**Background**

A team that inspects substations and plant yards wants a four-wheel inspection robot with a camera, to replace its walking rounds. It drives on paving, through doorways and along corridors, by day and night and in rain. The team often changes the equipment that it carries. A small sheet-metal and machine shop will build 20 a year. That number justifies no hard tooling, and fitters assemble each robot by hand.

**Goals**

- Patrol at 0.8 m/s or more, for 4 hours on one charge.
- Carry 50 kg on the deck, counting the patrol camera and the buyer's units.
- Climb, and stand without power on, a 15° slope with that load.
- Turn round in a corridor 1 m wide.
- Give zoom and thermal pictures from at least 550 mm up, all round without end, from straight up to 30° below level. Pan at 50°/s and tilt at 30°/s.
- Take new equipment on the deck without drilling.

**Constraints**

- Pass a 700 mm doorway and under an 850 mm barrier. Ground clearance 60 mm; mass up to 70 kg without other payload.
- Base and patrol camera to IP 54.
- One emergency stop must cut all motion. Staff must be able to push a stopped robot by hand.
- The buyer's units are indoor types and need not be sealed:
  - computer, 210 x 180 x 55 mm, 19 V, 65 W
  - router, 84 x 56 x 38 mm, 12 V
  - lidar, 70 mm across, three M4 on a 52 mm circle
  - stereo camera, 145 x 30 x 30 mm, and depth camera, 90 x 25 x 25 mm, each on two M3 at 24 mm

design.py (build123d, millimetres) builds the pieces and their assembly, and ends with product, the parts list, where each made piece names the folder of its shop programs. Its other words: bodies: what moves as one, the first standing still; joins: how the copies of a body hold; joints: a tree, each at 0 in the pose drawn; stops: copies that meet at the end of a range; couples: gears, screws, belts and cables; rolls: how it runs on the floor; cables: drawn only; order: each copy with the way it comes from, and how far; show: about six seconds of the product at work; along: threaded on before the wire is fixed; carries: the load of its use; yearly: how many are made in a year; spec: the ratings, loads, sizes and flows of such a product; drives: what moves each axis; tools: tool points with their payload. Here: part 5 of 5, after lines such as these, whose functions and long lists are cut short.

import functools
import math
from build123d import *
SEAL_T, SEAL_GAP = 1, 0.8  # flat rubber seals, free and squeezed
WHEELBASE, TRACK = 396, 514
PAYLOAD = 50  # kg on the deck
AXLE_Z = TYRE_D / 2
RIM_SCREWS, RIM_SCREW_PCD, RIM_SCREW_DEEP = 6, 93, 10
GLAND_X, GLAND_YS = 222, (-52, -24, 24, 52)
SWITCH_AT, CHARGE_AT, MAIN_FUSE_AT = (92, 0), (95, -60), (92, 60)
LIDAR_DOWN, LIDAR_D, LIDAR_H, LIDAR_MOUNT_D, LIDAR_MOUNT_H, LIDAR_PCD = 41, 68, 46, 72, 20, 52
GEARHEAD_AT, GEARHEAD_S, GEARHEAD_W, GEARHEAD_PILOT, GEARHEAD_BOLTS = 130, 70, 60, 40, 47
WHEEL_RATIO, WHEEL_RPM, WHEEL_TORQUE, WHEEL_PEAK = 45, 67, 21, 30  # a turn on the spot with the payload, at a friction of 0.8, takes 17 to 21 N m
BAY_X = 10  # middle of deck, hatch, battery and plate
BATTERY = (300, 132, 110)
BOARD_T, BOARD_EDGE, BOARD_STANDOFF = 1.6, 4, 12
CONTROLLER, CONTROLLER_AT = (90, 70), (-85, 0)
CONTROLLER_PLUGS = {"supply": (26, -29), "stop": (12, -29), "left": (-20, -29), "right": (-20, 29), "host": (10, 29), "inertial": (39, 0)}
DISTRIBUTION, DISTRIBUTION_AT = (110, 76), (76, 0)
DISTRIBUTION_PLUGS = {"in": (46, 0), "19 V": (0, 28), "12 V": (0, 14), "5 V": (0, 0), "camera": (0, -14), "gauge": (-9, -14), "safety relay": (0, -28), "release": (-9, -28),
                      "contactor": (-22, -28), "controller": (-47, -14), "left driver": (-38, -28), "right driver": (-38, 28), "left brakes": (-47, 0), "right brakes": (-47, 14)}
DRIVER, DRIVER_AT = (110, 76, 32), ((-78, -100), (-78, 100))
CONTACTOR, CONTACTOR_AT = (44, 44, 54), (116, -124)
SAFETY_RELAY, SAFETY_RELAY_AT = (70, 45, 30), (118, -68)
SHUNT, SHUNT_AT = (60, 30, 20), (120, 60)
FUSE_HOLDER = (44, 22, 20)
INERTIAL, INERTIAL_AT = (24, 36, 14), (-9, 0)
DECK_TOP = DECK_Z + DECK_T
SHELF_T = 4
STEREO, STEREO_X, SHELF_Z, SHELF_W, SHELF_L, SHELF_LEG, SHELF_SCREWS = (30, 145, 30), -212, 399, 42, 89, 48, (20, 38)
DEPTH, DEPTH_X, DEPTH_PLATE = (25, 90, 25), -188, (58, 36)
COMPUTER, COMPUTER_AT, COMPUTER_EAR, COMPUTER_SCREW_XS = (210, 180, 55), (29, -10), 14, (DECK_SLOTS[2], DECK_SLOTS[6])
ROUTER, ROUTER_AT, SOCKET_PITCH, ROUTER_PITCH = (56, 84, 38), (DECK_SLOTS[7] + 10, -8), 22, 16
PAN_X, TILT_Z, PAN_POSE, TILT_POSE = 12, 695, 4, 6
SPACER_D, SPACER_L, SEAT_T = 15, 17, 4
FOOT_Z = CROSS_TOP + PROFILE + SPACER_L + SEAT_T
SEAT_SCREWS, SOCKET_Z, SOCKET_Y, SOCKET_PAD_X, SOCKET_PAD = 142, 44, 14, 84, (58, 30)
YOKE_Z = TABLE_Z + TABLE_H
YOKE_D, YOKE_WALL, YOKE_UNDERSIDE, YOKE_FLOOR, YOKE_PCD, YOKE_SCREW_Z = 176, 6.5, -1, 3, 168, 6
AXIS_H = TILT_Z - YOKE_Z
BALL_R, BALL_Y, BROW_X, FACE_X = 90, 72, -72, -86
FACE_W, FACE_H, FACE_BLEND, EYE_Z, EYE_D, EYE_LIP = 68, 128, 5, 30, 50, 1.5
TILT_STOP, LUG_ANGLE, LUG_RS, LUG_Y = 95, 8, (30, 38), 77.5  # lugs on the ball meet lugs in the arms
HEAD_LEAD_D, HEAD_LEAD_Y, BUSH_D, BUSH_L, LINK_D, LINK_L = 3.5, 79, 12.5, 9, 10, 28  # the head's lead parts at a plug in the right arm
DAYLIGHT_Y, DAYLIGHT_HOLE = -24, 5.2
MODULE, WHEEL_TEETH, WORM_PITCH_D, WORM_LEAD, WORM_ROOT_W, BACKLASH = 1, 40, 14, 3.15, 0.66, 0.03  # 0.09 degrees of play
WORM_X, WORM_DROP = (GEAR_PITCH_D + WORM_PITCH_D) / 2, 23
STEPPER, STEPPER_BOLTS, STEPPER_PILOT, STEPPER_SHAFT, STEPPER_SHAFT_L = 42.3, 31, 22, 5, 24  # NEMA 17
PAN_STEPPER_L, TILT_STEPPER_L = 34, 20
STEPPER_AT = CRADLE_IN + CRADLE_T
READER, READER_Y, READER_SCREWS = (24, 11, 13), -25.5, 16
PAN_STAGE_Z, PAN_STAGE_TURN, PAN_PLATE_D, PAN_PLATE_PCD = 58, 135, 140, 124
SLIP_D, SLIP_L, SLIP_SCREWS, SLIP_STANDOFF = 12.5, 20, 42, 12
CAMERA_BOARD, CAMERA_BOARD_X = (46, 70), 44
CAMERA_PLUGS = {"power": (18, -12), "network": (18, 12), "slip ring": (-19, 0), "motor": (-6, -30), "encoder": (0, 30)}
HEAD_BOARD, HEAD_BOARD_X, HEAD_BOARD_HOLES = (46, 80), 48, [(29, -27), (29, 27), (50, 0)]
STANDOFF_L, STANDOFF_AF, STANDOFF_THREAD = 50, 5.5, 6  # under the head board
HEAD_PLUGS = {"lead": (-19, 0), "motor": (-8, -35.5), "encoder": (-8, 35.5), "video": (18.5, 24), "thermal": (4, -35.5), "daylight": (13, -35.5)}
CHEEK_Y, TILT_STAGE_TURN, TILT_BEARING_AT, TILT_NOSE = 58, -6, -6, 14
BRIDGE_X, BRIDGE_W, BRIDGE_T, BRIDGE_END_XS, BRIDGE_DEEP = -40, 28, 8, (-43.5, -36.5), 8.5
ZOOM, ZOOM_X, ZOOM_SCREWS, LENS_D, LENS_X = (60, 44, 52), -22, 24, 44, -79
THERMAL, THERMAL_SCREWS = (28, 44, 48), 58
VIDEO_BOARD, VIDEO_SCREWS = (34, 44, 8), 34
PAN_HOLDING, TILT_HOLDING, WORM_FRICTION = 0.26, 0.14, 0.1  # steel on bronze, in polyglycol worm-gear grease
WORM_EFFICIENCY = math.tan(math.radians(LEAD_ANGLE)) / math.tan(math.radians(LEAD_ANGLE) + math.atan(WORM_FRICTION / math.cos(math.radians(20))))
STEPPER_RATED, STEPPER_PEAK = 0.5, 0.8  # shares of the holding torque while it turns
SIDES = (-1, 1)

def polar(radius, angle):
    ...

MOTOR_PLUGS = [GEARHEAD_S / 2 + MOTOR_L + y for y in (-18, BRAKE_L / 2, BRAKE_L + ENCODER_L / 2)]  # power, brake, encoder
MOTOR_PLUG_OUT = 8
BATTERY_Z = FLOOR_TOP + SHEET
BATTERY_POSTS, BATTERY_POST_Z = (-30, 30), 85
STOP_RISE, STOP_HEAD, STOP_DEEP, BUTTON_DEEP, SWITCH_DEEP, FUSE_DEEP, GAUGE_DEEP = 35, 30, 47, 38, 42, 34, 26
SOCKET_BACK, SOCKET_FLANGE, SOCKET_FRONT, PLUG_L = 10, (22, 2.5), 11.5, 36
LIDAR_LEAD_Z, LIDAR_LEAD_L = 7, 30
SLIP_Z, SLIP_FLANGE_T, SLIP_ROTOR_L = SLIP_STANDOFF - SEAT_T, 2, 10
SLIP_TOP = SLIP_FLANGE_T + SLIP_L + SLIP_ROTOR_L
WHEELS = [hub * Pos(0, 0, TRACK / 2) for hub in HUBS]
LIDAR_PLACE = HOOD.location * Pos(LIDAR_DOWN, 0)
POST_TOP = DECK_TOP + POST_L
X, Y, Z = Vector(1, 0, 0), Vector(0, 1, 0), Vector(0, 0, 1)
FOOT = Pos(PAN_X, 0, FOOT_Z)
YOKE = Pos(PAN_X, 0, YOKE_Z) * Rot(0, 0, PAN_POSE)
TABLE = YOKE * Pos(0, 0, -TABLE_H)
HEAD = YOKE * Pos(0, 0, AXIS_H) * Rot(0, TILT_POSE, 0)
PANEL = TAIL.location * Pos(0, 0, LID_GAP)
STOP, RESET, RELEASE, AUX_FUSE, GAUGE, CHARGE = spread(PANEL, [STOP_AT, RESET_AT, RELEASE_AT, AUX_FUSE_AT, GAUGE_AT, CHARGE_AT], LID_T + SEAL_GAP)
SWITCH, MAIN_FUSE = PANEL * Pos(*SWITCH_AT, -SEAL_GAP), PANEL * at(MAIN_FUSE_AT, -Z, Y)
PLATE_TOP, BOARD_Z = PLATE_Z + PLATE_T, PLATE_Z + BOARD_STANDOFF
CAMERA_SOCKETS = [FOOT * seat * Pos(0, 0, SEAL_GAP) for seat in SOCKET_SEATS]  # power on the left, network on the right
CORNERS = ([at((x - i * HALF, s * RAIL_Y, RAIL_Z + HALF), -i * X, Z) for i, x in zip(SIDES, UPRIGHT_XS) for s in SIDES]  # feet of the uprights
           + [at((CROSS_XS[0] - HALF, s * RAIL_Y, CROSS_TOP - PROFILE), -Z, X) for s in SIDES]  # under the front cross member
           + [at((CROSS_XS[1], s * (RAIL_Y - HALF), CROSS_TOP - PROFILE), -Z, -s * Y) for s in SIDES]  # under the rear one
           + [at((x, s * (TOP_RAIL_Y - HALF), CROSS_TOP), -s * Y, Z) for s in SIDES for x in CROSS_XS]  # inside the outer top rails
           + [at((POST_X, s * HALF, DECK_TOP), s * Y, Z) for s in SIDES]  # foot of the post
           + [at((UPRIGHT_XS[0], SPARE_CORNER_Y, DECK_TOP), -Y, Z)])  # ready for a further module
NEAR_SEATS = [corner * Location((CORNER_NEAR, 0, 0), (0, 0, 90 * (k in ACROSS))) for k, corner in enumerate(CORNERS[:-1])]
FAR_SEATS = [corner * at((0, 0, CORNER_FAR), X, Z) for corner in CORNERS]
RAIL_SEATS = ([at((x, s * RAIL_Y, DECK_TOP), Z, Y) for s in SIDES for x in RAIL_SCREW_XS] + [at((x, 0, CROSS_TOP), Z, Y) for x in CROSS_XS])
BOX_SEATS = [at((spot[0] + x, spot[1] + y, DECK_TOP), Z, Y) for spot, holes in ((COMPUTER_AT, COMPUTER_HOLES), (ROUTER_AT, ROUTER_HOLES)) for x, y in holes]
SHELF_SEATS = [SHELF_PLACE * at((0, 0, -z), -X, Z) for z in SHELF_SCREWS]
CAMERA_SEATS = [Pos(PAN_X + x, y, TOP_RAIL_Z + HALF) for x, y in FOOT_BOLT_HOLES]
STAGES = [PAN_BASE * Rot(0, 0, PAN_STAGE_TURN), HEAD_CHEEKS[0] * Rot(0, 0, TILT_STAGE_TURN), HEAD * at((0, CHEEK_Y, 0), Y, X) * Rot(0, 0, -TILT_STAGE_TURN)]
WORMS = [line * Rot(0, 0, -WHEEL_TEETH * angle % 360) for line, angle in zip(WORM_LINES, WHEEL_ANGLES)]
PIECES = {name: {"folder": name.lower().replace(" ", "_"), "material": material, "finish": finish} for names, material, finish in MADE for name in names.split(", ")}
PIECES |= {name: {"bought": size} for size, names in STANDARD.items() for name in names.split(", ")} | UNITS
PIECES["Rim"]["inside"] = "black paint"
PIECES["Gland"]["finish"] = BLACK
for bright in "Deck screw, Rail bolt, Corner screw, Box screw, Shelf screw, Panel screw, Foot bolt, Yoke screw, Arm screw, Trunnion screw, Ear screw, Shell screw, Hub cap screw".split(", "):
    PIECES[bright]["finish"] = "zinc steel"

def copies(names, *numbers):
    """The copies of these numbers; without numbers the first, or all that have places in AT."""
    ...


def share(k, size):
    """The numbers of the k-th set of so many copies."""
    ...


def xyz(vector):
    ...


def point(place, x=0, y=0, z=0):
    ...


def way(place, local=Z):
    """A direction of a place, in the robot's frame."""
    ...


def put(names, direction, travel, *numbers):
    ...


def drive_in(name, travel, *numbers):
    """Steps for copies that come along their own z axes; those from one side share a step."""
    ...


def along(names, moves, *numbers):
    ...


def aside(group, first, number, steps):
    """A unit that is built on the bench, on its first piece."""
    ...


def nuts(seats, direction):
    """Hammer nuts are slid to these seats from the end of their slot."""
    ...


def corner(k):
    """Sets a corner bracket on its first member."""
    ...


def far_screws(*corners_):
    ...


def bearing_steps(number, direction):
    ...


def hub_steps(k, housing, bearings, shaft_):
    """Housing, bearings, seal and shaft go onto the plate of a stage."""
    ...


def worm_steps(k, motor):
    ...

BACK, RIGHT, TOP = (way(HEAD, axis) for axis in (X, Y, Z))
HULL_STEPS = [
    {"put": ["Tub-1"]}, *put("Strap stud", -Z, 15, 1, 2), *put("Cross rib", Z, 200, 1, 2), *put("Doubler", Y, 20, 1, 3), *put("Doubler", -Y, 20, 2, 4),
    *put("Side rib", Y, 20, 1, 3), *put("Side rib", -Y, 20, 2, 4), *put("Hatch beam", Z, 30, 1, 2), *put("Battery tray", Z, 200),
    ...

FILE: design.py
RACK_STEPS = [
    *nuts(RAIL_SEATS[:4] + BOX_SEATS + FAR_SEATS[12::2], -Y), *nuts(FAR_SEATS[13:14], Y), *put("Corner guard", Z, 20, 1, 2),
    *put("Computer, Router", Z, 20), *drive_in("Box screw", 60), *put("Radio stick", Z, 15),
    *put("Base rail", Z, 20, 1, 2), *nuts(FAR_SEATS[:2], -X), *nuts(FAR_SEATS[2:4], X), *drive_in("Rail washer", 10, 1, 2, 3, 4), *drive_in("Rail bolt", 30, 1, 2, 3, 4),
    *[step for k in range(4) for step in [  # an upright gets its bracket on the bench, and stands on it
        *aside(f"upright {k + 1}", "Upright", k + 1, [*nuts(NEAR_SEATS[k:k + 1] + FAR_SEATS[4 + k:5 + k], Z), *corner(k)]), *put(f"@upright {k + 1}", Z, 20), *far_screws(k)]],
    *aside("front cross", "Front cross member", 1, [*nuts(NEAR_SEATS[4:6] + FAR_SEATS[8:12:2] + RAIL_SEATS[4:5], Y), *corner(4), *corner(5)]),
    *put("@front cross", Z, 60), *along("Corner screw", [35 * X, 200 * Y], 20), *along("Corner screw", [35 * X, -200 * Y], 19),
    *aside("rear cross", "Rear cross member", 1, [*nuts(NEAR_SEATS[6:8] + FAR_SEATS[9:12:2] + RAIL_SEATS[5:], Y), *corner(6), *corner(7)]),
    *put("@rear cross", Z, 60), *along("Corner screw", [35 * Y, 60 * X], 21), *along("Corner screw", [-35 * Y, 60 * X], 22),
    *put("Middle rail", Z, 40), *drive_in("Rail washer", 10, 5, 6), *drive_in("Rail bolt", 30, 5, 6),
    *nuts(NEAR_SEATS[12:] + SHELF_SEATS, Z), *corner(12), *corner(13), *put("Corner bracket", Z, 20, len(CORNERS)), *far_screws(12, 13, 14),
    *put("Stereo shelf", -X, 20), *put("Depth shelf", Z, 10), *drive_in("Shelf washer", 10), *drive_in("Shelf screw", 15),
    *put("Stereo camera, Stereo camera front", Z, 10), *put("Depth camera, Depth camera front", Z, 10), *drive_in("Bar camera screw", 10)]
HEAD_STEPS = aside("head", "Camera bridge", 1, [  # its lead is threaded out through the cable trunnion, plug first, before the shells go on
    *drive_in("Dowel", 10), *put("Zoom block", -TOP, 10), *drive_in("Zoom screw", 20), *put("Thermal core", TOP, 10), *drive_in("Thermal screw", 60),
    *put("Video board", BACK, 10), *drive_in("Video screw", 15),
    *aside("drive cheek", "Head cheek", 1, [*hub_steps(2, ("Tilt hub", 1), bearing_steps(3, -RIGHT), "Drive trunnion"), *worm_steps(2, "Tilt motor")]), *put("@drive cheek", -RIGHT, 60),
    *aside("idle cheek", "Head cheek", 2, [
        *hub_steps(3, ("Tilt hub", 2), bearing_steps(4, RIGHT), "Cable trunnion"), *drive_in("Head standoff", 10), *put("Head board", -RIGHT, 10), *drive_in("Head board screw", 15),
        *drive_in("Cable seal", 25, 2)]),
    *put("@idle cheek", RIGHT, 60), *drive_in("Cheek screw", 15),
    *aside("face", "Front shell", 1, [*put("Glass window, Thermal window", BACK, 100), *drive_in("Window ring", 100), *put("Daylight sensor", -BACK, 10)]),
    *put("@face", -BACK, 90), *drive_in("Ear screw seal", 20), *drive_in("Ear screw", 40),
    *aside("back", "Rear shell", 1, put("Seam cord", -BACK, 10, 1, 2)), *put("@back", BACK, 90), *drive_in("Shell screw seal", 40), *drive_in("Shell screw", 80)])
CAMERA_STEPS = [  # the whole camera is built and tried on the bench, on its two rails, and goes onto the rack with four screws
    *aside("camera", "Camera foot", 1, [
        *drive_in("Socket seal", 5, 3, 4), *put("Camera socket, Network socket", X, 15),
        *aside("pan stage", "Pan plate", 1, [
            *hub_steps(1, ("Pan housing", 1), bearing_steps(1, -Z) + put("Bearing spacer", Z, 30) + bearing_steps(2, Z), "Pan spindle"),
            *worm_steps(1, "Pan motor"), *put("Spindle nut", -Z, 15)]),
        *put("@pan stage", -Z, 100), *drive_in("Pan plate screw", 70), *put("Foot ring", -Z, 5),
        *aside("seat", "Camera seat", 1, [
            *put("Camera spacer", -Z, 10, 1, 2, 3, 4), *put("Board standoff", -Z, 15, *share(3, 4)), *put("Slip ring standoff", -Z, 20), *put("Camera board", Z, 20),
            *drive_in("Board screw", 15, *share(3, 4)), *put("Slip ring, Slip ring rotor", Z, 10), *drive_in("Slip ring screw", 15), *put("Slip ring sleeve", Z, 10)]),
        *put("@seat", -Z, 60), *drive_in("Seat screw", 15), *drive_in("Cable seal", 15, 1), *drive_in("Foot washer", 70),
        *[step for k in (1, 2) for step in [
            *aside(f"top rail {k}", "Top rail", k, [*nuts(NEAR_SEATS[6 + 2 * k:8 + 2 * k] + CAMERA_SEATS[k - 1::2], X), *corner(6 + 2 * k), *corner(7 + 2 * k)]),
            *put(f"@top rail {k}", -Z, 20), *drive_in("Foot bolt", 110, k, k + 2)]],
        *put("Turntable", Z, 20), *drive_in("Turntable screw", 30), *put("Yoke", Z, 20), *drive_in("Yoke screw", 60),
        *put("Socket bush", Z, 15), *put("Head socket", Z, 15),  # the slip ring's lead has come up through spindle, turntable and yoke, socket first
        *HEAD_STEPS, *put("@head", Z, 120), *put("Head plug", Z, 10),
        *put("Yoke arm", -RIGHT, 25, 1), *put("Yoke arm", RIGHT, 25, 2), *drive_in("Arm screw", 20), *drive_in("Trunnion screw", 25)]),
    *put("@camera", Z, 40), *far_screws(8, 9, 10, 11), *put("Camera plug, Network plug", X, 15)]

WHEEL_NAMES = [f"{end} {side} wheel" for end in ("front", "rear") for side in ("left", "right")]
BODIES = {
    "chassis": ["Tub-1"],
    **{name: copies("Gearmotor shaft, Motor hub, Coupling disc, Coupling, Axle, Axle spacer, Circlip, Support ring, Coupling key, Wheel key, Rim, Rim ring, Tyre, Inner tube, "
                    "Valve stem, Wheel washer, Wheel nut, Hub cap, Hub cap screw", k)
       + copies("Coupling screw, Wheel bearing inner ring", *share(k, 2)) + copies("Rim screw", *share(k, RIM_SCREWS)) for k, name in enumerate(WHEEL_NAMES, 1)},
    "yoke": copies("Pan spindle, Bearing spacer, Spindle nut, Slip ring rotor, Slip ring sleeve, Turntable, Turntable screw, Yoke, Yoke screw, Arm screw, "
                   "Trunnion screw, Drive trunnion, Cable trunnion, Cable seal, Socket bush, Head socket, Head plug")
    + copies("Yoke arm, Encoder ring, Worm wheel, Gear screw", 1, 2) + copies("Axis bearing inner ring", 1, 2, 3, 4),
    "head": copies("Camera bridge, Cheek screw, Zoom block, Zoom screw, Thermal core, Thermal screw, Video board, Video screw, Front shell, Rear shell, Glass window, "
                   "Thermal window, Window ring, Daylight sensor, Ear screw, Ear screw seal, Shell screw, Shell screw seal, Tilt motor, Dowel, Head standoff, "
                   "Head board, Head board screw")
    + copies("Head cheek, Tilt hub, Seam cord", 1, 2) + copies("Encoder reader, Worm bracket, Worm bearing outer ring", 2) + copies("Axis seal, Nose ring", 2, 3)
    + copies("Axis bearing outer ring, Reader screw, Keeper screw", 3, 4) + copies("Stepper screw, Cradle screw", *share(2, 4)) + copies("Hub screw", *share(2, 4), *share(3, 4)),
    **{f"{axis.lower()} worm": copies("Worm, Worm screw, Worm bearing inner ring, Worm clip", k) + [f"{axis} motor shaft-1"] for k, axis in enumerate(("Pan", "Tilt"), 1)}}


def join(kind, first, second):
    """Joins copies to each other in pairs, or all of them to one."""
    return [[a, b, kind] for a, b in zip(first, second * (len(first) if len(second) == 1 else 1))]


def twice(name):
    return copies(name, 1, 1, 2, 2, 3, 3, 4, 4)


FOUR = (1, 2, 3, 4)
JOINS = [
    *join("weld", copies("Top plate, Nose band, Chin band, Tail band, Battery tray, Doubler") + copies("Cross rib, Hood cheek", 1, 2), ["Tub-1"]),
    *join("weld", copies("Nose band, Tail band") + copies("Hood cheek", 1, 2), ["Top plate-1"]), *join("weld", copies("Hood cheek", 1, 2) + ["Chin band-1"], ["Nose band-1"]),
    *[joint for other in (["Tub-1"], ["Top plate-1"], copies("Doubler")) for joint in join("weld", copies("Side rib", *FOUR), other)],
    *join("weld", copies("Hatch beam", 1, 2, 1, 2), copies("Tub, Top plate", 1, 1)),
    *join("weld", copies("Chin plate", 1, 2, 1, 2), copies("Chin band, Tail band") + copies("Cross rib", 1, 2)),
    *join("press", copies("Clinch nut"), ["Top plate-1"]), *join("press", copies("Strap stud"), ["Tub-1"]),  # clinched: the sheet flows into an undercut
    *join("press", copies("Fuse stud"), ["Tail panel-1"]), *join("press", copies("Bracket nut"), copies("Motor bracket", *sorted(4 * FOUR))),  # likewise
    *join("clamp", copies("Coupling, Motor hub", *FOUR), copies("Axle, Gearmotor shaft", *FOUR)),
    *[[pane, wall, "glue"] for pane in ["Front pane-1", *copies("Side pane", 1, 2)] for wall in copies("Nose band, Chin band")],
    *join("glue", copies("Pane seal", 1, 2, 1, 2), copies("Side pane", 1, 2) + copies("Front pane", 1, 1)),
    *join("glue", copies("Corner guard", 1, 2) + copies("Deck spacer", *share(1, 4)), ["Front plank-1"]), *join("glue", copies("Deck spacer", *share(2, 4)), ["Rear plank-1"]),
    ["Battery pad-1", "Battery strap-1", "glue"],
    *join("glue", copies("Wheel bearing outer ring", *share(1, 8)), twice("Bearing housing")),  # retaining compound
    *join("press", copies("Wheel bearing inner ring", *share(1, 8)), twice("Axle")),
    *join("press", copies("Axle seal", *FOUR), copies("Bearing housing", *FOUR)), *join("snap", copies("Circlip", *FOUR), copies("Axle", *FOUR)),
    *join("press", copies("Tyre", *FOUR), copies("Rim", *FOUR)),  # the tube's air presses the beads on seat and flanges
    *join("glue", copies("Valve stem", *FOUR), copies("Inner tube", *FOUR)),  # vulcanised in
    *join("press", copies("Board standoff", *share(1, 8)), ["Electronics plate-1"]),
    *join("press", copies("Board standoff", *share(3, 4)) + copies("Slip ring standoff"), ["Camera seat-1"]),  # board and slip ring standoffs are clinched too
    *join("glue", copies("Camera spacer", *FOUR), ["Camera seat-1"]), *join("press", copies("Dowel"), ["Camera bridge-1"]),
    *join("press", copies("Cable seal"), copies("Pan spindle, Cable trunnion")), *join("press", copies("Head socket, Yoke"), ["Socket bush-1"]),
    *join("press", copies("Axis bearing outer ring", *FOUR) + copies("Axis seal"), copies("Pan housing, Pan housing, Tilt hub", 1) + ["Tilt hub-2", "Pan housing-1", *copies("Tilt hub", 1, 2)]),
    *join("press", copies("Axis bearing inner ring", *FOUR), copies("Pan spindle, Pan spindle, Drive trunnion, Cable trunnion")),  # a push fit, j6, as on the worms
    *join("glue", copies("Encoder ring", 1, 2), copies("Pan spindle, Drive trunnion")),
    *join("press", copies("Worm bearing outer ring, Worm bearing inner ring", 1, 2), copies("Worm bracket, Worm", 1, 2)), *join("snap", copies("Worm clip", 1, 2), copies("Worm", 1, 2)),
    *join("glue", copies("Glass window, Thermal window, Window ring, Daylight sensor"), ["Front shell-1"]),
    *join("press", copies("Slip ring rotor, Pan spindle"), ["Slip ring sleeve-1"]),  # soft silicone that slides in by hand
    ["Radio stick-1", "Router-1", "press"]]  # a USB plug in its socket


# ---------------------------------------------------------------- electrics
# Rails:  24 V drive  battery, 60 A fuse, main switch, contactor; 4 x 9.5 A, 4 x 13.6 A at peak; 10 mm2. A shunt regulator takes what the motors feed back
#         24 V aux    main switch, 10 A fuse, distribution board: five ways on self-resetting 30 V fuses of 5, 1.1, 1.1, 1.1 and 3 A; 1.5 mm2
#         19 V 5 A    way 1, converter, gland 3: the computer, which feeds lidar and bar cameras by USB
#         12 V 3 A    way 2, converter, gland 4: the router
#         5 V 3 A     way 3, converter: controller board and inertial unit
#         24 V 1.1 A  way 4: gauge, and by gland 1 the camera's electronics
#         24 V safe   way 5 behind the safety relay: contactor coil, precharge, the drivers' STO inputs, brakes, and by gland 1 both steppers
# Energy: computer 65 W, router and sensors 14, camera 13 (a stepper is on only while it turns), relay, contactor and drivers 8, brakes 24, converters' loss 10,
#         103 kg at 1 m/s on paving 45: 179 W. Nine tenths of 819 Wh last 4.1 hours.
# Wheels: each gear motor has a power lead and an encoder lead to the driver of its side, which ends the CAN bus, and a brake lead to the distribution board.
# Stop:   both NC contacts of the button go to the safety relay. It drops the safe rail, and with it torque, drive power, brake current and both steppers.
#         It closes again only on the reset button, and only if the contactor's mirror contact shows that the contactor has opened. The controller board reads
#         the safe rail, and pulls the contactor in half a second later, when the drivers have charged through 22 ohms. The computer stays on.
# Brakes: fed through the contactor's auxiliary contact and a diode. The plug in the release socket bridges the safety relay's supply: when it is pulled, the
#         safe rail drops. The hand-held release takes its place, and feeds the brakes from its own 24 V pack while its button is held; the diode keeps that
#         current off the safe rail. The robot drives again only with the bridged plug back in, and after a reset.
# Host:   RS-232 from the controller board by gland 2 to the computer; Ethernet from the computer by the router to the video encoder, whose RS-485 port
#         commands camera board and head board.
# Camera: the camera board drives the pan stepper and reads its encoder. The head board does so for the tilt, reads the daylight sensor, and makes 12 V for
#         encoder, zoom block and thermal core. Only DC, RS-485 and Ethernet cross the slip ring. The lead parts at a plug in the right arm, passes the
#         hollow trunnion, and lies in two loose turns that open and close as the head tilts.
BEND = 3.5  # radius, in cable diameters
RED, BLUE, GREY, DARK = "red rubber", "blue rubber", "grey rubber", "black rubber"


def run(d, points, body="chassis", frame=Location()):
    """Points and directions of a cable that is laid along straight lines with round corners."""
    points = [point(frame, *spot) for spot in points]
    ways = [(b - a).normalized() for a, b in zip(points, points[1:])]
    stations = [(points[0], ways[0])]
    for bend, before, after in zip(points[1:], ways, ways[1:]):
        reach = BEND * d * math.tan(math.radians(before.get_angle(after) / 2))
        middle = bend + (after - before).normalized() * (math.hypot(reach, BEND * d) - BEND * d)
        stations += [(bend - reach * before, before), (middle, (before + after).normalized()), (bend + reach * after, after)]
    return [[body, xyz(spot), xyz(direction)] for spot, direction in stations + [(points[-1], ways[-1])]]


def laid(d, finish, *points, **where):
    return {"d": d, "finish": finish, "through": run(d, points, **where)}


def hanging(d, finish, first, last, *points):
    """A loose cable through the points; it leaves along first and arrives along last."""
    points = [Vector(spot) for spot in points]
    ways = [first, *[((b - a).normalized() + (c - b).normalized()).normalized() for a, b, c in zip(points, points[1:], points[2:])], last]
    return {"d": d, "finish": finish, "through": [["chassis", xyz(spot), xyz(direction)] for spot, direction in zip(points, ways)]}


def riser(board_at, plug, top, base=BOARD_Z):
    """A plug on a board, and the corner above it."""
    x, y = board_at[0] + plug[0], board_at[1] + plug[1]
    return [(x, y, base + BOARD_T + 2), (x, y, top)]


def feed(name, top, aside_=0):
    x, y = DISTRIBUTION_PLUGS[name]
    return riser(DISTRIBUTION_AT, (x, y + aside_), top)


def signal(name, top):
    return riser(CONTROLLER_AT, CONTROLLER_PLUGS[name], top)


def camera_plug(name, top):
    return riser((CAMERA_BOARD_X, 0), CAMERA_PLUGS[name], top, BOARD_STANDOFF - SEAT_T)


def head_plug(name, rise):
    """A plug on the head board and the corner beside it, in the head's frame."""
    x, y = HEAD_PLUGS[name]
    return [(HEAD_BOARD_X + x, CHEEK_Y - STANDOFF_L + high, -y) for high in (2, rise)]


def front_socket(k):
    """The floor of the computer's socket k, counted from the middle."""
    return COMPUTER_AT[0] - COMPUTER[0] / 2 + 3, COMPUTER_AT[1] + k * SOCKET_PITCH, DECK_TOP + COMPUTER[2] / 2


def side_socket(size, spot, along_, y):
    """A corner at y, and the floor of the socket that it faces in the right side of computer or router."""
    return [(spot[0] + along_, across, DECK_TOP + size[2] / 2) for across in (y, spot[1] + size[1] / 2 - 3)]


def behind(place, back, corner_, x=0, y=0):
    """A terminal on the back of a panel part, and a corner further in."""
    return [tuple(point(place, x, y, -deep)) for deep in (back, back + corner_)]


def gland(k, low, high):
    return [(GLAND_X, GLAND_YS[k - 1], low), (GLAND_X, GLAND_YS[k - 1], high)]


def motor_leads(s, side):
    plug_y, driver_y = s * (GEARHEAD_AT + MOTOR_PLUG_OUT), s * (DRIVER_AT[1][1] + DRIVER[1] / 2)
    power, brake, encoder = (WHEELBASE / 2 - y for y in MOTOR_PLUGS)
    return [*[laid(d, finish, (x, plug_y, AXLE_Z), (x, s * y, AXLE_Z), (x, s * y, z), *([(end, s * y, z)] if x > 0 else []), (end, driver_y, z))
              for d, finish, x, y, z, end in ((6, DARK, -power, 170, 218, -power), (4, GREY, -encoder, 164, 222, -encoder), (6, DARK, power, 186, 220, -64), (4, GREY, encoder, 175, 210, -46))],
            laid(3, BLUE, *feed(f"{side} brakes", 254), (brake, s * 163, 254), (brake, s * 163, AXLE_Z), (brake, plug_y, AXLE_Z)),
            laid(3, BLUE, *[(i * brake, plug_y - 4 * s, AXLE_Z + z) for i, z in ((1, 6), (1, 45), (-1, 45), (-1, 6))]),  # on to the front brake
            laid(2.5, BLUE, *feed(f"{side} driver", 232), (4, s * 76, 232), (DRIVER_AT[0][0] + DRIVER[0] / 2, s * 76, 228))]  # safe torque off


def in_stage(k, x, y, z):
    """A point of a worm stage in the frame of the foot or head that carries it."""
    return tuple(point((FOOT, HEAD)[k].inverse() * STAGES[k], x, y, z))


def coil():
    """The head's lead leaves the trunnion, and swings out into two loose turns round the tilt axis."""
    def spot(angle):
        opening = min(angle / COIL_OPENS, 1)
        x, z = polar(COIL_R * math.sin(opening * math.pi / 2), COIL_TURNS * 360 + 90 - angle)
        return Vector(x, COIL_YS[0] - (COIL_YS[0] - COIL_YS[1]) * math.sqrt(1 - (1 - opening) ** 2) - COIL_PITCH * angle / 360, z)

    return [["head", xyz(point(HEAD, *spot(a))), xyz(way(HEAD, (spot(a + 1) - spot(a - 1)).normalized()))] for a in (8, 25, 55, *range(90, 360 * COIL_TURNS + 1, 45))]


COIL_R, COIL_TURNS, COIL_PITCH, COIL_OPENS, COIL_YS = 21, 2, 4, 135, (54, 34)
POST_FACE, POST_Z = BAY_X + BATTERY[0] / 2 + 8, BATTERY_Z + BATTERY_POST_Z
MINUS_Y, PLUS_Y = BATTERY_POSTS
IN_FOOT, IN_HEAD = {"frame": FOOT}, {"body": "head", "frame": HEAD}
FUSE_BACK = PANEL * Pos(*MAIN_FUSE_AT)
STEPPER_PLUG_X, VIDEO_BACK = WORM_X - STEPPER / 2 - 5, ZOOM_X + ZOOM[0] / 2 + VIDEO_BOARD[2]
VIDEO_TOP, DEPTH_PORT_Z, RELAY_BACK = VIDEO_BOARD[1] / 2 - EYE_Z, POST_TOP + SHELF_T + DEPTH[2] / 2, SAFETY_RELAY_AT[0] + SAFETY_RELAY[0] / 2
POWER_LOOP_Z, SIGNAL_LOOP_Z = 100, 168  # how low the loops to the tail panel hang
CABLES = [  # those to the tail panel and the camera board lie in loops: the panel can be swung up square, and the camera's seat taken off, with the leads on
    laid(6.5, RED, (POST_FACE, PLUS_Y, POST_Z), (194, PLUS_Y, POST_Z), (194, PLUS_Y, POWER_LOOP_Z), (255, 48, POWER_LOOP_Z),
         *behind(FUSE_BACK, FUSE_HOLDER[2], 73, -5, -12)[::-1]),  # battery to fuse
    laid(6.5, RED, *behind(FUSE_BACK, FUSE_HOLDER[2], 55, 6, 12), *behind(SWITCH, SWITCH_DEEP, 32, 6, 12)[::-1]),  # fuse to main switch
    laid(6.5, RED, *behind(SWITCH, SWITCH_DEEP, 85, -6, -12), (205, -44, 178), (184, -124, 236), (138, -124, 236)),  # main switch to contactor
    laid(6.5, RED, (94, -126, 240), (22, -126, 240), (-6, -126, 224), (-23, -126, 224)),  # contactor to the left driver
    laid(6.5, DARK, (POST_FACE, MINUS_Y, POST_Z - 3), (194, MINUS_Y, POST_Z - 3), (194, -80, 176), (-172, -80, 176), (-172, -80, 226), (-133, -80, 226)),  # battery to it
    laid(6.5, RED, (-32, -62, 226), (-32, 62, 226)), laid(6.5, DARK, (-32, -62, 216), (-32, 62, 216)),  # from driver to driver
    laid(4, RED, (SHUNT_AT[0] - SHUNT[0] / 2, 69, 210), (-23, 69, 210)),  # shunt regulator

    laid(3.5, RED, *behind(SWITCH, SWITCH_DEEP, 22, -14, 12), *behind(AUX_FUSE, FUSE_DEEP, 32)[::-1]),  # main switch to auxiliary fuse
    laid(3.5, RED, *feed("in", 248, 2.5), (176, 24, 248), (176, 24, 216), (202, 24, 216), (206, 38, 246),
         *[tuple(point(AUX_FUSE, x, 0, -28)) for x in (-26, -6)]),  # on to the distribution board
    laid(3.5, DARK, *feed("in", 230, -2.5), (186, -2.5, 230), (186, MINUS_Y + 4, POST_Z + 4), (POST_FACE, MINUS_Y + 4, POST_Z + 4)),  # and back to the battery
    laid(5, DARK, *behind(CHARGE, SOCKET_BACK, 70), (270, -60, POWER_LOOP_Z), (245, 0, POWER_LOOP_Z), (188, 0, POWER_LOOP_Z), (186, 0, 135), (POST_FACE - 8, 0, 135)),  # charge lead
    laid(3, DARK, *feed("19 V", 236), (56, 52, 236), (54, 66, 217), (54, 83, 217)),  # into the converters
    laid(3, DARK, *feed("12 V", 240), (104, 50, 240), (104, 66, 232), (78, 92, 232), (78, 92, 216), (94, 92, 216)),
    laid(3, DARK, *feed("5 V", 232), (50, -12, 232), (46, -50, 232), (46, -66, 215), (46, -83, 215)),
    laid(3, DARK, *signal("supply", 240), (-10, -56, 240), (26, -64, 213), (26, -83, 213)),  # 5 V to the controller board
    laid(3, DARK, *feed("gauge", 247), (150, 76, 247), (200, 76, 247), (200, 75, 196), *behind(GAUGE, GAUGE_DEEP, 45)[::-1]),
    laid(3.5, BLUE, *feed("safety relay", 250), (95, -56, 250), (95, -56, PLATE_TOP + SAFETY_RELAY[2])),
    laid(4.5, BLUE, *behind(STOP, STOP_DEEP, 55), (210, -120, 171), (176, -120, 180), (176, -80, 222), (RELAY_BACK, -80, 222)),  # both channels of the stop
    laid(3, BLUE, *behind(RESET, BUTTON_DEEP, 25), (234, -52, SIGNAL_LOOP_Z), (212, -60, SIGNAL_LOOP_Z), (208, -60, 224), (RELAY_BACK, -60, 224)),  # reset
    laid(3, BLUE, *behind(RELEASE, SOCKET_BACK, 53, 0, -3), (234, -10, SIGNAL_LOOP_Z), (208, -20, SIGNAL_LOOP_Z), (202, -50, 224),
         (RELAY_BACK, -50, 224)),  # the relay's supply passes the bridged release plug
    laid(3, BLUE, (130, SAFETY_RELAY_AT[1] - SAFETY_RELAY[1] / 2, 222), (130, CONTACTOR_AT[1] + CONTACTOR[1] / 2, 222)),  # the reset loop passes the mirror contact
    laid(3.5, BLUE, *feed("contactor", 250), (70, -110, 250), (94, -110, 250)),  # coil, auxiliary contact and precharge
    laid(3.5, BLUE, *feed("release", 256), (150, -14, 246), (200, -8, 246), (200, 2, 198), *behind(RELEASE, SOCKET_BACK, 66, 0, 3)[::-1]),
    laid(3, BLUE, *feed("controller", 246), *signal("stop", 246)[::-1]),
    laid(3, GREY, *signal("left", 227), (-105, -62, 227)), laid(3, GREY, *signal("right", 227), (-105, 62, 227)),  # CAN
    laid(3, GREY, *signal("inertial", 238), (INERTIAL_AT[0], 0, 238), (INERTIAL_AT[0], 0, PLATE_TOP + INERTIAL[2])),
    *motor_leads(-1, "left"), *motor_leads(1, "right"),
    laid(5, DARK, *signal("host", 262), (100, 40, 262), (165, 24, 240), (190, -24, 226), *gland(2, 226, 366), (196, 36, 366), (29, 112, 366), *side_socket(COMPUTER, COMPUTER_AT, 0, 112)),
    laid(5, DARK, (32, 141, 218), (32, 161, 218), (186, 161, 218), (186, 60, 214), *gland(3, 214, 355), (150, 90, 355), (51, 108, 355), *side_socket(COMPUTER, COMPUTER_AT, SOCKET_PITCH, 108)),
    laid(5, DARK, (138, 92, 221), (212, 92, 226), *gland(4, 226, 346), (197, 104, 346), *side_socket(ROUTER, ROUTER_AT, ROUTER_PITCH, 104)),
    laid(4, GREY, *side_socket(COMPUTER, COMPUTER_AT, 2 * SOCKET_PITCH, 104)[::-1], *side_socket(ROUTER, ROUTER_AT, -ROUTER_PITCH, 104)),  # computer to router
    laid(4, DARK, tuple(point(LIDAR_PLACE, -LIDAR_D / 2 - LIDAR_LEAD_L, 0, LIDAR_MOUNT_H + LIDAR_LEAD_Z)), (-240, 0, 316), (-165, 17, 335), (-125, 17, 350), (-100, 12, 318), front_socket(1)),
    laid(3.5, DARK, (DEPTH_X + DEPTH[0] / 2, 14, DEPTH_PORT_Z), (-136, 14, DEPTH_PORT_Z), (-136, 4, 400), (-136, -10, 318), front_socket(0)),  # behind the post
    hanging(5, "#f08a3c rubber", -Y, X, (STEREO_X + 9, -STEREO[1] / 2, 411), (-198, -94, 411), (-177, -117, 410), (-148, -140, 409), (-110, -152, 403), (-82, -147, 386), (-62, -122, 336),
            (-86, -90, 306), (-116, -55, 302), (-124, -5, 303), (-116, 30, 333), (-102, 45, 363), (-87, 66, 376), (-95, 93, 368), (-120, 92, 346), (-124, 70, 325), (-102, 56, 318),
            front_socket(3)),  # the stereo camera's long lead
    {"d": 4.5, "finish": "#8c8c84 rubber", "through":  # the camera's two supplies
        run(4.5, [*feed("camera", 241), (150, -38, 241), *gland(1, 241, 312)])
        + hanging(4.5, GREY, Z, -X, (GLAND_X, GLAND_YS[0], 322), (219, -70, 352), (214, -104, 386), (222, -125, 426), (226, -130, 462), (212, -120, 491), (187, -97, 503), (172, -62, 497),
                  (160, -28, 492), point(CAMERA_SOCKETS[0], z=PLUG_L))["through"]},
    hanging(4, "#8c8c84 rubber", X, -Y, point(CAMERA_SOCKETS[1], z=PLUG_L), (160, 20, 484), (182, 30, 452), (190, 34, 410), (190, 56, 378), (184, 92, 364), (181, 108, 336),
            *side_socket(ROUTER, ROUTER_AT, 0, 80)),  # from the camera to the router
    *[laid(3.5, GREY, *camera_plug(name, 30), (58, s * 45, 32), (34, s * 42, SOCKET_Z), (42, s * SOCKET_Y, SOCKET_Z),
           (SOCKET_PAD_X + SEAL_GAP - SOCKET_BACK, s * SOCKET_Y, SOCKET_Z), **IN_FOOT) for name, s in zip(("power", "network"), SIDES)],
    laid(3, GREY, *camera_plug("motor", 35), (20, -66, 35), in_stage(0, STEPPER_PLUG_X - 22, STEPPER_AT + PAN_STEPPER_L - 3.5, -WORM_DROP),
         in_stage(0, STEPPER_PLUG_X, STEPPER_AT + PAN_STEPPER_L - 3.5, -WORM_DROP), **IN_FOOT),
    laid(3, GREY, *camera_plug("encoder", 27), (22, 62, 29), (38, 62, PAN_STAGE_Z - 7), in_stage(0, 0, READER_Y - 28, -7),
         in_stage(0, 0, READER_Y - READER[1] / 2, -7), **IN_FOOT),
    *[laid(3, GREY, (CAMERA_BOARD_X + CAMERA_PLUGS["slip ring"][0] - 3, 6 * s, 12), (SLIP_D / 2 + 0.5, 2 * s, SLIP_Z + 1), **IN_FOOT) for s in SIDES],  # six leads each
    laid(HEAD_LEAD_D, GREY, (0, 0, FOOT_Z + SLIP_Z + SLIP_TOP - YOKE_Z), (0, 0, -9.5), (0, HEAD_LEAD_Y, -9.5), (0, HEAD_LEAD_Y, YOKE_FLOOR), body="yoke", frame=YOKE),  # slip ring to socket
    {"d": HEAD_LEAD_D, "finish": GREY, "through":  # from the plug to the head board
        run(HEAD_LEAD_D, [(0, HEAD_LEAD_Y, YOKE_FLOOR + 2 * LINK_L), (0, HEAD_LEAD_Y, 68), (0, 82.5, 88), (0, 82.5, AXIS_H), (0, COIL_YS[0] + 2, AXIS_H)], "yoke", YOKE)
        + coil() + run(HEAD_LEAD_D, [(4, 26, COIL_R), (17, 26, COIL_R), *head_plug("lead", 17)[::-1]], **IN_HEAD)},
    laid(2.5, GREY, in_stage(1, STEPPER_PLUG_X, STEPPER_AT + TILT_STEPPER_L - 3.5, -WORM_DROP), (-12, -35, 43), (-12, 4, 38), *head_plug("motor", 16)[::-1], **IN_HEAD),
    laid(2.5, GREY, in_stage(1, 0, READER_Y - 2, -READER[2]), (-3, -33, -27.5), (-3, -33, -50), (24, -30, -52), (24, 22, -52), *head_plug("encoder", 16)[::-1], **IN_HEAD),
    laid(3.5, GREY, *head_plug("video", 18), (40, 24, -18), (30, 12, -20), (VIDEO_BACK, 12, -20), **IN_HEAD),
    laid(2.5, GREY, (BRIDGE_X + THERMAL[0] / 2, 14, 45), (30, 24, 45), *head_plug("thermal", 18)[::-1], **IN_HEAD),
    laid(3, GREY, (BRIDGE_X + THERMAL[0] / 2, 2, 24), (10, 2, 24), (10, 2, VIDEO_TOP), **IN_HEAD),  # thermal video
    laid(1.5, GREY, *[(x, 0, -EYE_Z - z) for x, z in ((-6, 26), (-6, 34), (10, 34), (10, 22))], **IN_HEAD),  # the zoom block's flat cable
    laid(2, GREY, (FACE_X + 5.5, DAYLIGHT_Y, 0), (-66, DAYLIGHT_Y, 0), (-62, -26, 15), (-19, -26, 15), (-19, -8, 52), (44, 22, 52), *head_plug("daylight", 18)[::-1], **IN_HEAD)]


def hinge(name, on, moves, place, axis, **words):
    return {"name": name, "type": "hinge", "on": on, "moves": moves, "at": xyz(place.position), "axis": xyz(axis), **words}


def worm_drive(joint, motor, holding, speed):
    geared = holding * WHEEL_TEETH * WORM_EFFICIENCY  # the worm locks itself
    return {"joint": joint, "by": copies(f"{motor}, {motor} shaft"), "rated": round(STEPPER_RATED * geared, 1), "peak": round(STEPPER_PEAK * geared, 1), "speed": speed}


product = {
    "name": "Four-wheel patrol robot with pan-tilt camera",
    "yearly": 20,
    "pieces": PIECES,
    "bodies": BODIES,
    "joins": JOINS,
    "joints": [*[hinge(name, "chassis", name, wheel, Y) for name, wheel in zip(WHEEL_NAMES, WHEELS)],
               hinge("pan", "chassis", "yoke", TABLE, Z),
               hinge("tilt", "yoke", "head", HEAD, RIGHT, range=[-TILT_STOP - TILT_POSE, TILT_STOP - TILT_POSE]),
               hinge("pan worm", "chassis", "pan worm", WORMS[0], way(WORMS[0])),
               hinge("tilt worm", "head", "tilt worm", WORMS[1], way(WORMS[1]))],
    "stops": [{"joint": "tilt", "at": s * TILT_STOP - TILT_POSE, "between": [shell, "Yoke arm-1"]} for s, shell in zip(SIDES, copies("Front shell, Rear shell"))],
    "couples": [{"follows": f"{axis} worm", "drive": axis, "ratio": -WHEEL_TEETH, "between": copies("Worm, Worm wheel", k)} for k, axis in enumerate(("pan", "tilt"), 1)],
    "drives": [*[{"joint": name, "by": copies("Gearmotor, Gearmotor shaft", k), "rated": WHEEL_TORQUE, "peak": WHEEL_PEAK, "speed": 6 * WHEEL_RPM, "brake": True}
                 for k, name in enumerate(WHEEL_NAMES, 1)],
               worm_drive("pan", "Pan motor", PAN_HOLDING, 60), worm_drive("tilt", "Tilt motor", TILT_HOLDING, 40)],
    "tools": [{"on": "Rear plank-1", "at": [BAY_X, 0, DECK_TOP], "payload_kg": PAYLOAD}],
    "rolls": {"along": [-1, 0, 0], "wheels": [[name, f"Tyre-{k}"] for k, name in enumerate(WHEEL_NAMES, 1)]},
    "cables": CABLES,
    "order": HULL_STEPS + RACK_STEPS + CAMERA_STEPS,
    "carries": [{"on": ["Front plank-1", "Rear plank-1"], "newtons": 9.81 * PAYLOAD}],
    "show": [{"move": {"roll": 450, "pan": 55, "tilt": -25}, "seconds": 1.5},
             {"move": {"pan": 20, "tilt": 55}, "seconds": 2},
             {"move": {"roll": 800, "pan": -70, "tilt": -40}, "seconds": 2.5},
             {"move": {"roll": 0, "pan": 0, "tilt": 0}, "seconds": 1.5}],
    "spec": {"size": [730, 608, 785], "volts": 24, "run_hours": 4,
             "ip": 54,  # of hull and pan-tilt camera; computer, router and bar cameras are the user's indoor units
             "grams": 53000},
}
